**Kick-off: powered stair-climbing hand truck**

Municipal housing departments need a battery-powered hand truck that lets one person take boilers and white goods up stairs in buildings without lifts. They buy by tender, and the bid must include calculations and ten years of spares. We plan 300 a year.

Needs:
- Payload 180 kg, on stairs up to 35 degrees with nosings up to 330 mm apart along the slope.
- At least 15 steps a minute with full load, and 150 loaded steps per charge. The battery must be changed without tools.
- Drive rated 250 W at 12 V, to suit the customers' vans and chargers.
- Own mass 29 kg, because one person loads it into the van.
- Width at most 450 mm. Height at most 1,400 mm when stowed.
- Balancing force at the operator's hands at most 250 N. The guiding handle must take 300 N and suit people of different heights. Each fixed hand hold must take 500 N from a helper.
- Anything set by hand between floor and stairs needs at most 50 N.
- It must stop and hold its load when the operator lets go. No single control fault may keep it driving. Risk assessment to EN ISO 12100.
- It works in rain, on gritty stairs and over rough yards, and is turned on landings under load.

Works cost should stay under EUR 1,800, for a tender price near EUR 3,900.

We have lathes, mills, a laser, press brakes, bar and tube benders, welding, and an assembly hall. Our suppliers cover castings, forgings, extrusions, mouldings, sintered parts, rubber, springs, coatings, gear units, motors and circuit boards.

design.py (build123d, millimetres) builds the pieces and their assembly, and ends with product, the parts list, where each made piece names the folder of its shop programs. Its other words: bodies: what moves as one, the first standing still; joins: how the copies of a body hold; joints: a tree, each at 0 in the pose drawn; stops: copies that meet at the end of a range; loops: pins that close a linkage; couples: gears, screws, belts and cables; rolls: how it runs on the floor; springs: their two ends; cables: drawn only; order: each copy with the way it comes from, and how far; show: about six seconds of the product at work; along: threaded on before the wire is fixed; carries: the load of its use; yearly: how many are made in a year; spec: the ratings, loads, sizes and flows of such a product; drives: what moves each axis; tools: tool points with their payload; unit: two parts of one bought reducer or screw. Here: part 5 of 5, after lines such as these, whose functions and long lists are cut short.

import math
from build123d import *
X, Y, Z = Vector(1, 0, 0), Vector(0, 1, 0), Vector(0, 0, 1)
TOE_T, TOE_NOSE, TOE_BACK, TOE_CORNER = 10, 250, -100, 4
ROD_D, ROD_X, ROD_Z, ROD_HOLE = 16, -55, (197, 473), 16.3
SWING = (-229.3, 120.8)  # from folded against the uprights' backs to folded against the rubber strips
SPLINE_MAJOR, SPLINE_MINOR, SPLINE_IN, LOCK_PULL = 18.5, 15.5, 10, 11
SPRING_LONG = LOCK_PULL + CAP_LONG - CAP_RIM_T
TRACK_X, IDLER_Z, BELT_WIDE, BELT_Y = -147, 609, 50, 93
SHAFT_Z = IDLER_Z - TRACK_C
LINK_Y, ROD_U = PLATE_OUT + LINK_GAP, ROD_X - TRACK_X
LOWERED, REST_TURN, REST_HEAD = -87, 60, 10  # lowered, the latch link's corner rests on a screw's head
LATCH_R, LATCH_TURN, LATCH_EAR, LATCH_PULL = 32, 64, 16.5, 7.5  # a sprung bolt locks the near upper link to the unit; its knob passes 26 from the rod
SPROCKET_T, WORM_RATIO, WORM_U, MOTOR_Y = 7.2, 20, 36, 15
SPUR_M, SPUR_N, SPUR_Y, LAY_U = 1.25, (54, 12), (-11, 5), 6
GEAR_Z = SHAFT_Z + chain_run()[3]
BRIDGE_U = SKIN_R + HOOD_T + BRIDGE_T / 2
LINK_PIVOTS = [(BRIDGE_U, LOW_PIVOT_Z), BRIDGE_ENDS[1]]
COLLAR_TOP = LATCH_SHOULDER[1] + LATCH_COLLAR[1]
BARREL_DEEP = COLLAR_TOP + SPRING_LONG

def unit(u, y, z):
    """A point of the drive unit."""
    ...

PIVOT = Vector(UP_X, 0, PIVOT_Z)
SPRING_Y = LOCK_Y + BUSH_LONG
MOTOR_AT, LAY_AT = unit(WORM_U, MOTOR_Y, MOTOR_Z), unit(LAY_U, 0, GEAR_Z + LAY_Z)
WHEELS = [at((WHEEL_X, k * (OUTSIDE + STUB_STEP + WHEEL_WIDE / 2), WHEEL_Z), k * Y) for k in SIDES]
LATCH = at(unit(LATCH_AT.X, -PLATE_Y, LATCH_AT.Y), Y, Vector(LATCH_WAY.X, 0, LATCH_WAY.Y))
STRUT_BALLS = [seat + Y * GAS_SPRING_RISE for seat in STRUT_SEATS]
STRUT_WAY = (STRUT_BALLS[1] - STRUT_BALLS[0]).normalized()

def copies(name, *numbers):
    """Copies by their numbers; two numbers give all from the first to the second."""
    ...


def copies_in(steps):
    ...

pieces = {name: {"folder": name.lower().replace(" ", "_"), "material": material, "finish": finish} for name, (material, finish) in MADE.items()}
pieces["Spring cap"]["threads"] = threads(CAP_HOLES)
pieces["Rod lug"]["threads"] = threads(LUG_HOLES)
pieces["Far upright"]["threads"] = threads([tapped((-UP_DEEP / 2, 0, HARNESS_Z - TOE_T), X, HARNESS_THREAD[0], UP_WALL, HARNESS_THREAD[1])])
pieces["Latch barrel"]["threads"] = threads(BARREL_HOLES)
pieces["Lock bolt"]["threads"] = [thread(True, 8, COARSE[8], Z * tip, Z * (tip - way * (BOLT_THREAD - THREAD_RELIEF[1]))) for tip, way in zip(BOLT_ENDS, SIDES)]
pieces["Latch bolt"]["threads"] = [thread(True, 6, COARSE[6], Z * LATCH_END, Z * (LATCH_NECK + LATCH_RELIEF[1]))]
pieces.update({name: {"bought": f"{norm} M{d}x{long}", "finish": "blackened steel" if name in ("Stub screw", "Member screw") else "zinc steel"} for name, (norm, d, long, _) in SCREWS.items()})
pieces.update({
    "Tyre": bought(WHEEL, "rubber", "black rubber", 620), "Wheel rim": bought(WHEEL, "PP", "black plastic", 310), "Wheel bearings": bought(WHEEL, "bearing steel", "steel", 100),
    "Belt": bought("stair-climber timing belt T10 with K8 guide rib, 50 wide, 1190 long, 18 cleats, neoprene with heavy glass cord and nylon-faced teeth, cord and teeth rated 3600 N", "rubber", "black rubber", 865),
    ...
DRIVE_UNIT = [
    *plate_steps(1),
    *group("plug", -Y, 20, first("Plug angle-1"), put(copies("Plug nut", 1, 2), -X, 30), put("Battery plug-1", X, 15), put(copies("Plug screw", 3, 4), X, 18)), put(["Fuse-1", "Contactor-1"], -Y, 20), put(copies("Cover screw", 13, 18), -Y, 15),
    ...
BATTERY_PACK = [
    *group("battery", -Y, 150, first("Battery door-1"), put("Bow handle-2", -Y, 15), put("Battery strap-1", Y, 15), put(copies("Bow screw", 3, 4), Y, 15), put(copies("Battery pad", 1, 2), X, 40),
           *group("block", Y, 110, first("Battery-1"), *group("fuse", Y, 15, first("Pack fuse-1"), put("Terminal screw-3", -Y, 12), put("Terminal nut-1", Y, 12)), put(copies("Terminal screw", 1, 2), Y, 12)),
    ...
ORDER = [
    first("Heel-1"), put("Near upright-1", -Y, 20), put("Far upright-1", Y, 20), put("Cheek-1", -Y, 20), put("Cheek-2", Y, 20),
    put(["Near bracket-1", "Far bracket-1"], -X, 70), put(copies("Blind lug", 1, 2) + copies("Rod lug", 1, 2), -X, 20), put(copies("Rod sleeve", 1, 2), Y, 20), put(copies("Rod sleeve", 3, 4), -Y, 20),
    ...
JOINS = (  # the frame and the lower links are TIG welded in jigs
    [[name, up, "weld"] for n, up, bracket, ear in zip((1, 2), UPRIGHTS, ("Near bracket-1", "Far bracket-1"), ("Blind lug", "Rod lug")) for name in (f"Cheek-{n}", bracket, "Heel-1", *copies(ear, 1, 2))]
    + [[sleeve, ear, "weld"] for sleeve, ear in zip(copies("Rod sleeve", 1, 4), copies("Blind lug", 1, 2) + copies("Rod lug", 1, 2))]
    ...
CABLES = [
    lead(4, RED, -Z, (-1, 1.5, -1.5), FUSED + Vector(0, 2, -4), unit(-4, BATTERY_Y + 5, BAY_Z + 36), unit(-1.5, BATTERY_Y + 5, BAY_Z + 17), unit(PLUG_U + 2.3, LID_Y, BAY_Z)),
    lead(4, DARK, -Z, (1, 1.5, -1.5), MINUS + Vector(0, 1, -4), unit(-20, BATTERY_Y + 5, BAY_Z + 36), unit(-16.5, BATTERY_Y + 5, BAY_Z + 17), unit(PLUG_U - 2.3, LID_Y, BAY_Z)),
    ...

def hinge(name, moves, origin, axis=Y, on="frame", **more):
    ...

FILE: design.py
BODIES = {
    "frame": ["Toe plate-1"],
    "near wheel": ["Tyre-1", "Wheel rim-1"], "far wheel": ["Tyre-2", "Wheel rim-2"],
    "track shaft": ["Track shaft-1", "Big sprocket-1", "Set screw-3", "Sprocket key-1", *[f"{name}-{n}" for name in ("Key", "Spacer ring", "Shaft bearing inner", "Drive pulley", "End washer", "End screw") for n in (1, 2)]],
    "gear output": ["Gearbox wheel-1", "Small sprocket-1", "Set screw-4"], "layshaft": ["Gearbox layshaft-1"],
    "rotor": ["Motor rotor-1", "Gearbox worm-1", "Brake disc-1"],
    "near idler": ["Idler-1", *copies("Idler bearing outer", 1, 2)], "far idler": ["Idler-2", *copies("Idler bearing outer", 3, 4)],
    "handle": ["Handle tube-1", "Lock hub-1", "Cable hub-1", "Handle core-1", "Pivot sleeve-1", "Dog screw-1", "Pod-2", "Pod cap-2", "Direction rocker-2", "Run button-2", "Pod stop-2",
               "Spring pin-1", *copies("Short pin", 1, 2), *copies("Keeper pin", 1, 2), *copies("Grip sleeve", 3, 4), *copies("Pod screw", 3, 4)],
    "lock": ["Lock bolt-1", "Spring cap-1", "Lock knob-1"],
    "lower links": ["Torque tube-1", "Strut arm-1", "Gas spring rod stud-1", *copies("Lower link", 1, 2), *copies("Tube bush", 1, 2)], "strut tube": ["Gas spring tube-1"], "strut rod": ["Gas spring rod-1"],
    "latch link": ["Latch link-1"], "far link": ["Upper link-1"], "latch": ["Latch bolt-1", "Latch knob-1"]}
BODIES["drive unit"] = [name for name in copies_in(DRIVE_UNIT + BATTERY_PACK) if not any(name in body for body in BODIES.values())]
UPPER_PIVOT = unit(BRIDGE_U, 0, LINK_PIVOTS[1][1])
UNIT_SWING = (LOWERED, 0)

product = {
    "name": "Powered stair-climbing hand truck, 180 kg",
    "yearly": 300,
    "pieces": pieces,
    "bodies": BODIES,
    "joins": JOINS,
    "joints": [
        hinge("near wheel", "near wheel", WHEELS[0].position), hinge("far wheel", "far wheel", WHEELS[1].position),
        hinge("swing", "latch link", (ROD_X, -LINK_Y, ROD_Z[1]), range=list(UNIT_SWING), after={"latch": LATCH_PULL}, holds_by=["Latch bolt-1", "Latch link-1"]),
        hinge("unit pivot", "drive unit", UPPER_PIVOT - Y * LINK_Y, on="latch link"), hinge("far link", "far link", (ROD_X, LINK_Y, ROD_Z[1])), hinge("lower links", "lower links", (ROD_X, 0, ROD_Z[0])),
        hinge("strut", "strut tube", STRUT_BALLS[0], on="drive unit"), {"name": "strut stroke", "type": "slide", "on": "strut tube", "moves": "strut rod", "at": list(STRUT_BALLS[1]), "axis": list(STRUT_WAY)},
        {"name": "latch", "type": "slide", "on": "drive unit", "moves": "latch", "at": list(LATCH.position), "axis": list(Y), "range": [0, LATCH_PULL]},
        *[hinge(name, moves, place, axis, "drive unit") for name, moves, place, axis in (
            ("tracks", "track shaft", unit(0, 0, SHAFT_Z), Y), ("gear output", "gear output", unit(0, 0, GEAR_Z), Y), ("layshaft", "layshaft", LAY_AT, Y), ("rotor", "rotor", MOTOR_AT, Z),
            ("near idler", "near idler", unit(0, -BELT_Y, IDLER_Z), Y), ("far idler", "far idler", unit(0, BELT_Y, IDLER_Z), Y))],
        hinge("handle", "handle", PIVOT, range=list(SWING), after={"lock": LOCK_PULL}, holds_by=["Lock bolt-1", "Lock boss-1"]),
        {"name": "lock", "type": "slide", "on": "handle", "moves": "lock", "at": list(PIVOT), "axis": list(-Y), "range": [0, LOCK_PULL]}],
    "loops": [{"between": ["lower links", "drive unit"], "at": list(unit(BRIDGE_U, 0, LINK_PIVOTS[0][1])), "axis": list(Y)}, {"between": ["far link", "drive unit"], "at": list(UPPER_PIVOT + Y * LINK_Y), "axis": list(Y)},
              {"between": ["strut rod", "lower links"], "at": list(STRUT_BALLS[1]), "axis": list(Y)}],
    "stops": [*[{"joint": "swing", "at": end, "between": pair} for end, pair in zip(UNIT_SWING, (["Rest screw-1", "Latch link-1"], ["Near plate-1", "Cross rod-2"]))],
              {"joint": "latch", "at": 0, "between": ["Latch bolt-1", "Near plate-1"]}, {"joint": "latch", "at": LATCH_PULL, "between": ["Latch bolt-1", "Latch barrel-1"]},
              *[{"joint": "handle", "at": end, "between": ["Handle tube-1", name]} for end, name in zip(SWING, ("Near upright-1", "Front strip-1"))],
              {"joint": "lock", "at": 0, "between": ["Lock bolt-1", "Lock bush-1"]}, {"joint": "lock", "at": LOCK_PULL, "between": ["Spring cap-1", "Lock bush-1"]}],
    "couples": [
        {"follows": "gear output", "drive": "tracks", "between": ["Small sprocket-1", "Big sprocket-1"], "belt": "Chain-1"},
        {"follows": "layshaft", "drive": "gear output", "ratio": -SPUR_N[0] / SPUR_N[1], "between": ["Gearbox layshaft-1", "Gearbox wheel-1"], "unit": True},
        {"follows": "rotor", "drive": "layshaft", "ratio": WORM_RATIO, "between": ["Gearbox worm-1", "Gearbox layshaft-1"], "unit": True},
        *[{"follows": name, "drive": "tracks", "between": [f"Idler-{n}", f"Drive pulley-{n}"], "belt": f"Belt-{n}"} for n, name in ((1, "near idler"), (2, "far idler"))]],
    "springs": [{"copy": "Lock spring-1", "from": ["frame", list(PIVOT + Y * SPRING_Y)], "to": ["lock", list(PIVOT + Y * (SPRING_Y + SPRING_LONG))]},
                {"copy": "Lock spring-2", "from": ["latch", list(LATCH.position + Y * COLLAR_TOP)], "to": ["drive unit", list(LATCH.position + Y * BARREL_DEEP)]}],
    "drives": [{"joint": "tracks", "by": ["Motor stator-1", "Motor rotor-1"], "rated": 86, "peak": 135, "speed": 123, "brake": True}],
    "tools": [{"on": "Toe plate-1", "at": [TOE_NOSE / 2, 0, TOE_T], "payload_kg": 180}],
    "rolls": {"along": list(X), "wheels": [["near wheel", "Tyre-1"], ["far wheel", "Tyre-2"]]},
    "carries": [{"on": ["Toe plate-1"], "newtons": 1770}],
    "cables": CABLES,
    "order": ORDER,
    "show": [{"move": {"roll": -400}, "seconds": 1.1}, {"move": {"latch": LATCH_PULL}, "seconds": 0.3}, {"move": {"swing": LOWERED}, "seconds": 1}, {"move": {"latch": 0}, "seconds": 0.2},
             {"move": {"lock": LOCK_PULL}, "seconds": 0.3}, {"move": {"handle": -60}, "seconds": 0.9}, {"move": {"lock": 0}, "seconds": 0.2}, {"move": {"tracks": -360}, "seconds": 2.5, "steady": True}],
    "spec": {"size": [None, 400, 1445], "grams": 29000, "volts": 12, "watts": 250, "loads": [{"joint": "tracks", "newton_metres": 86}]},
}
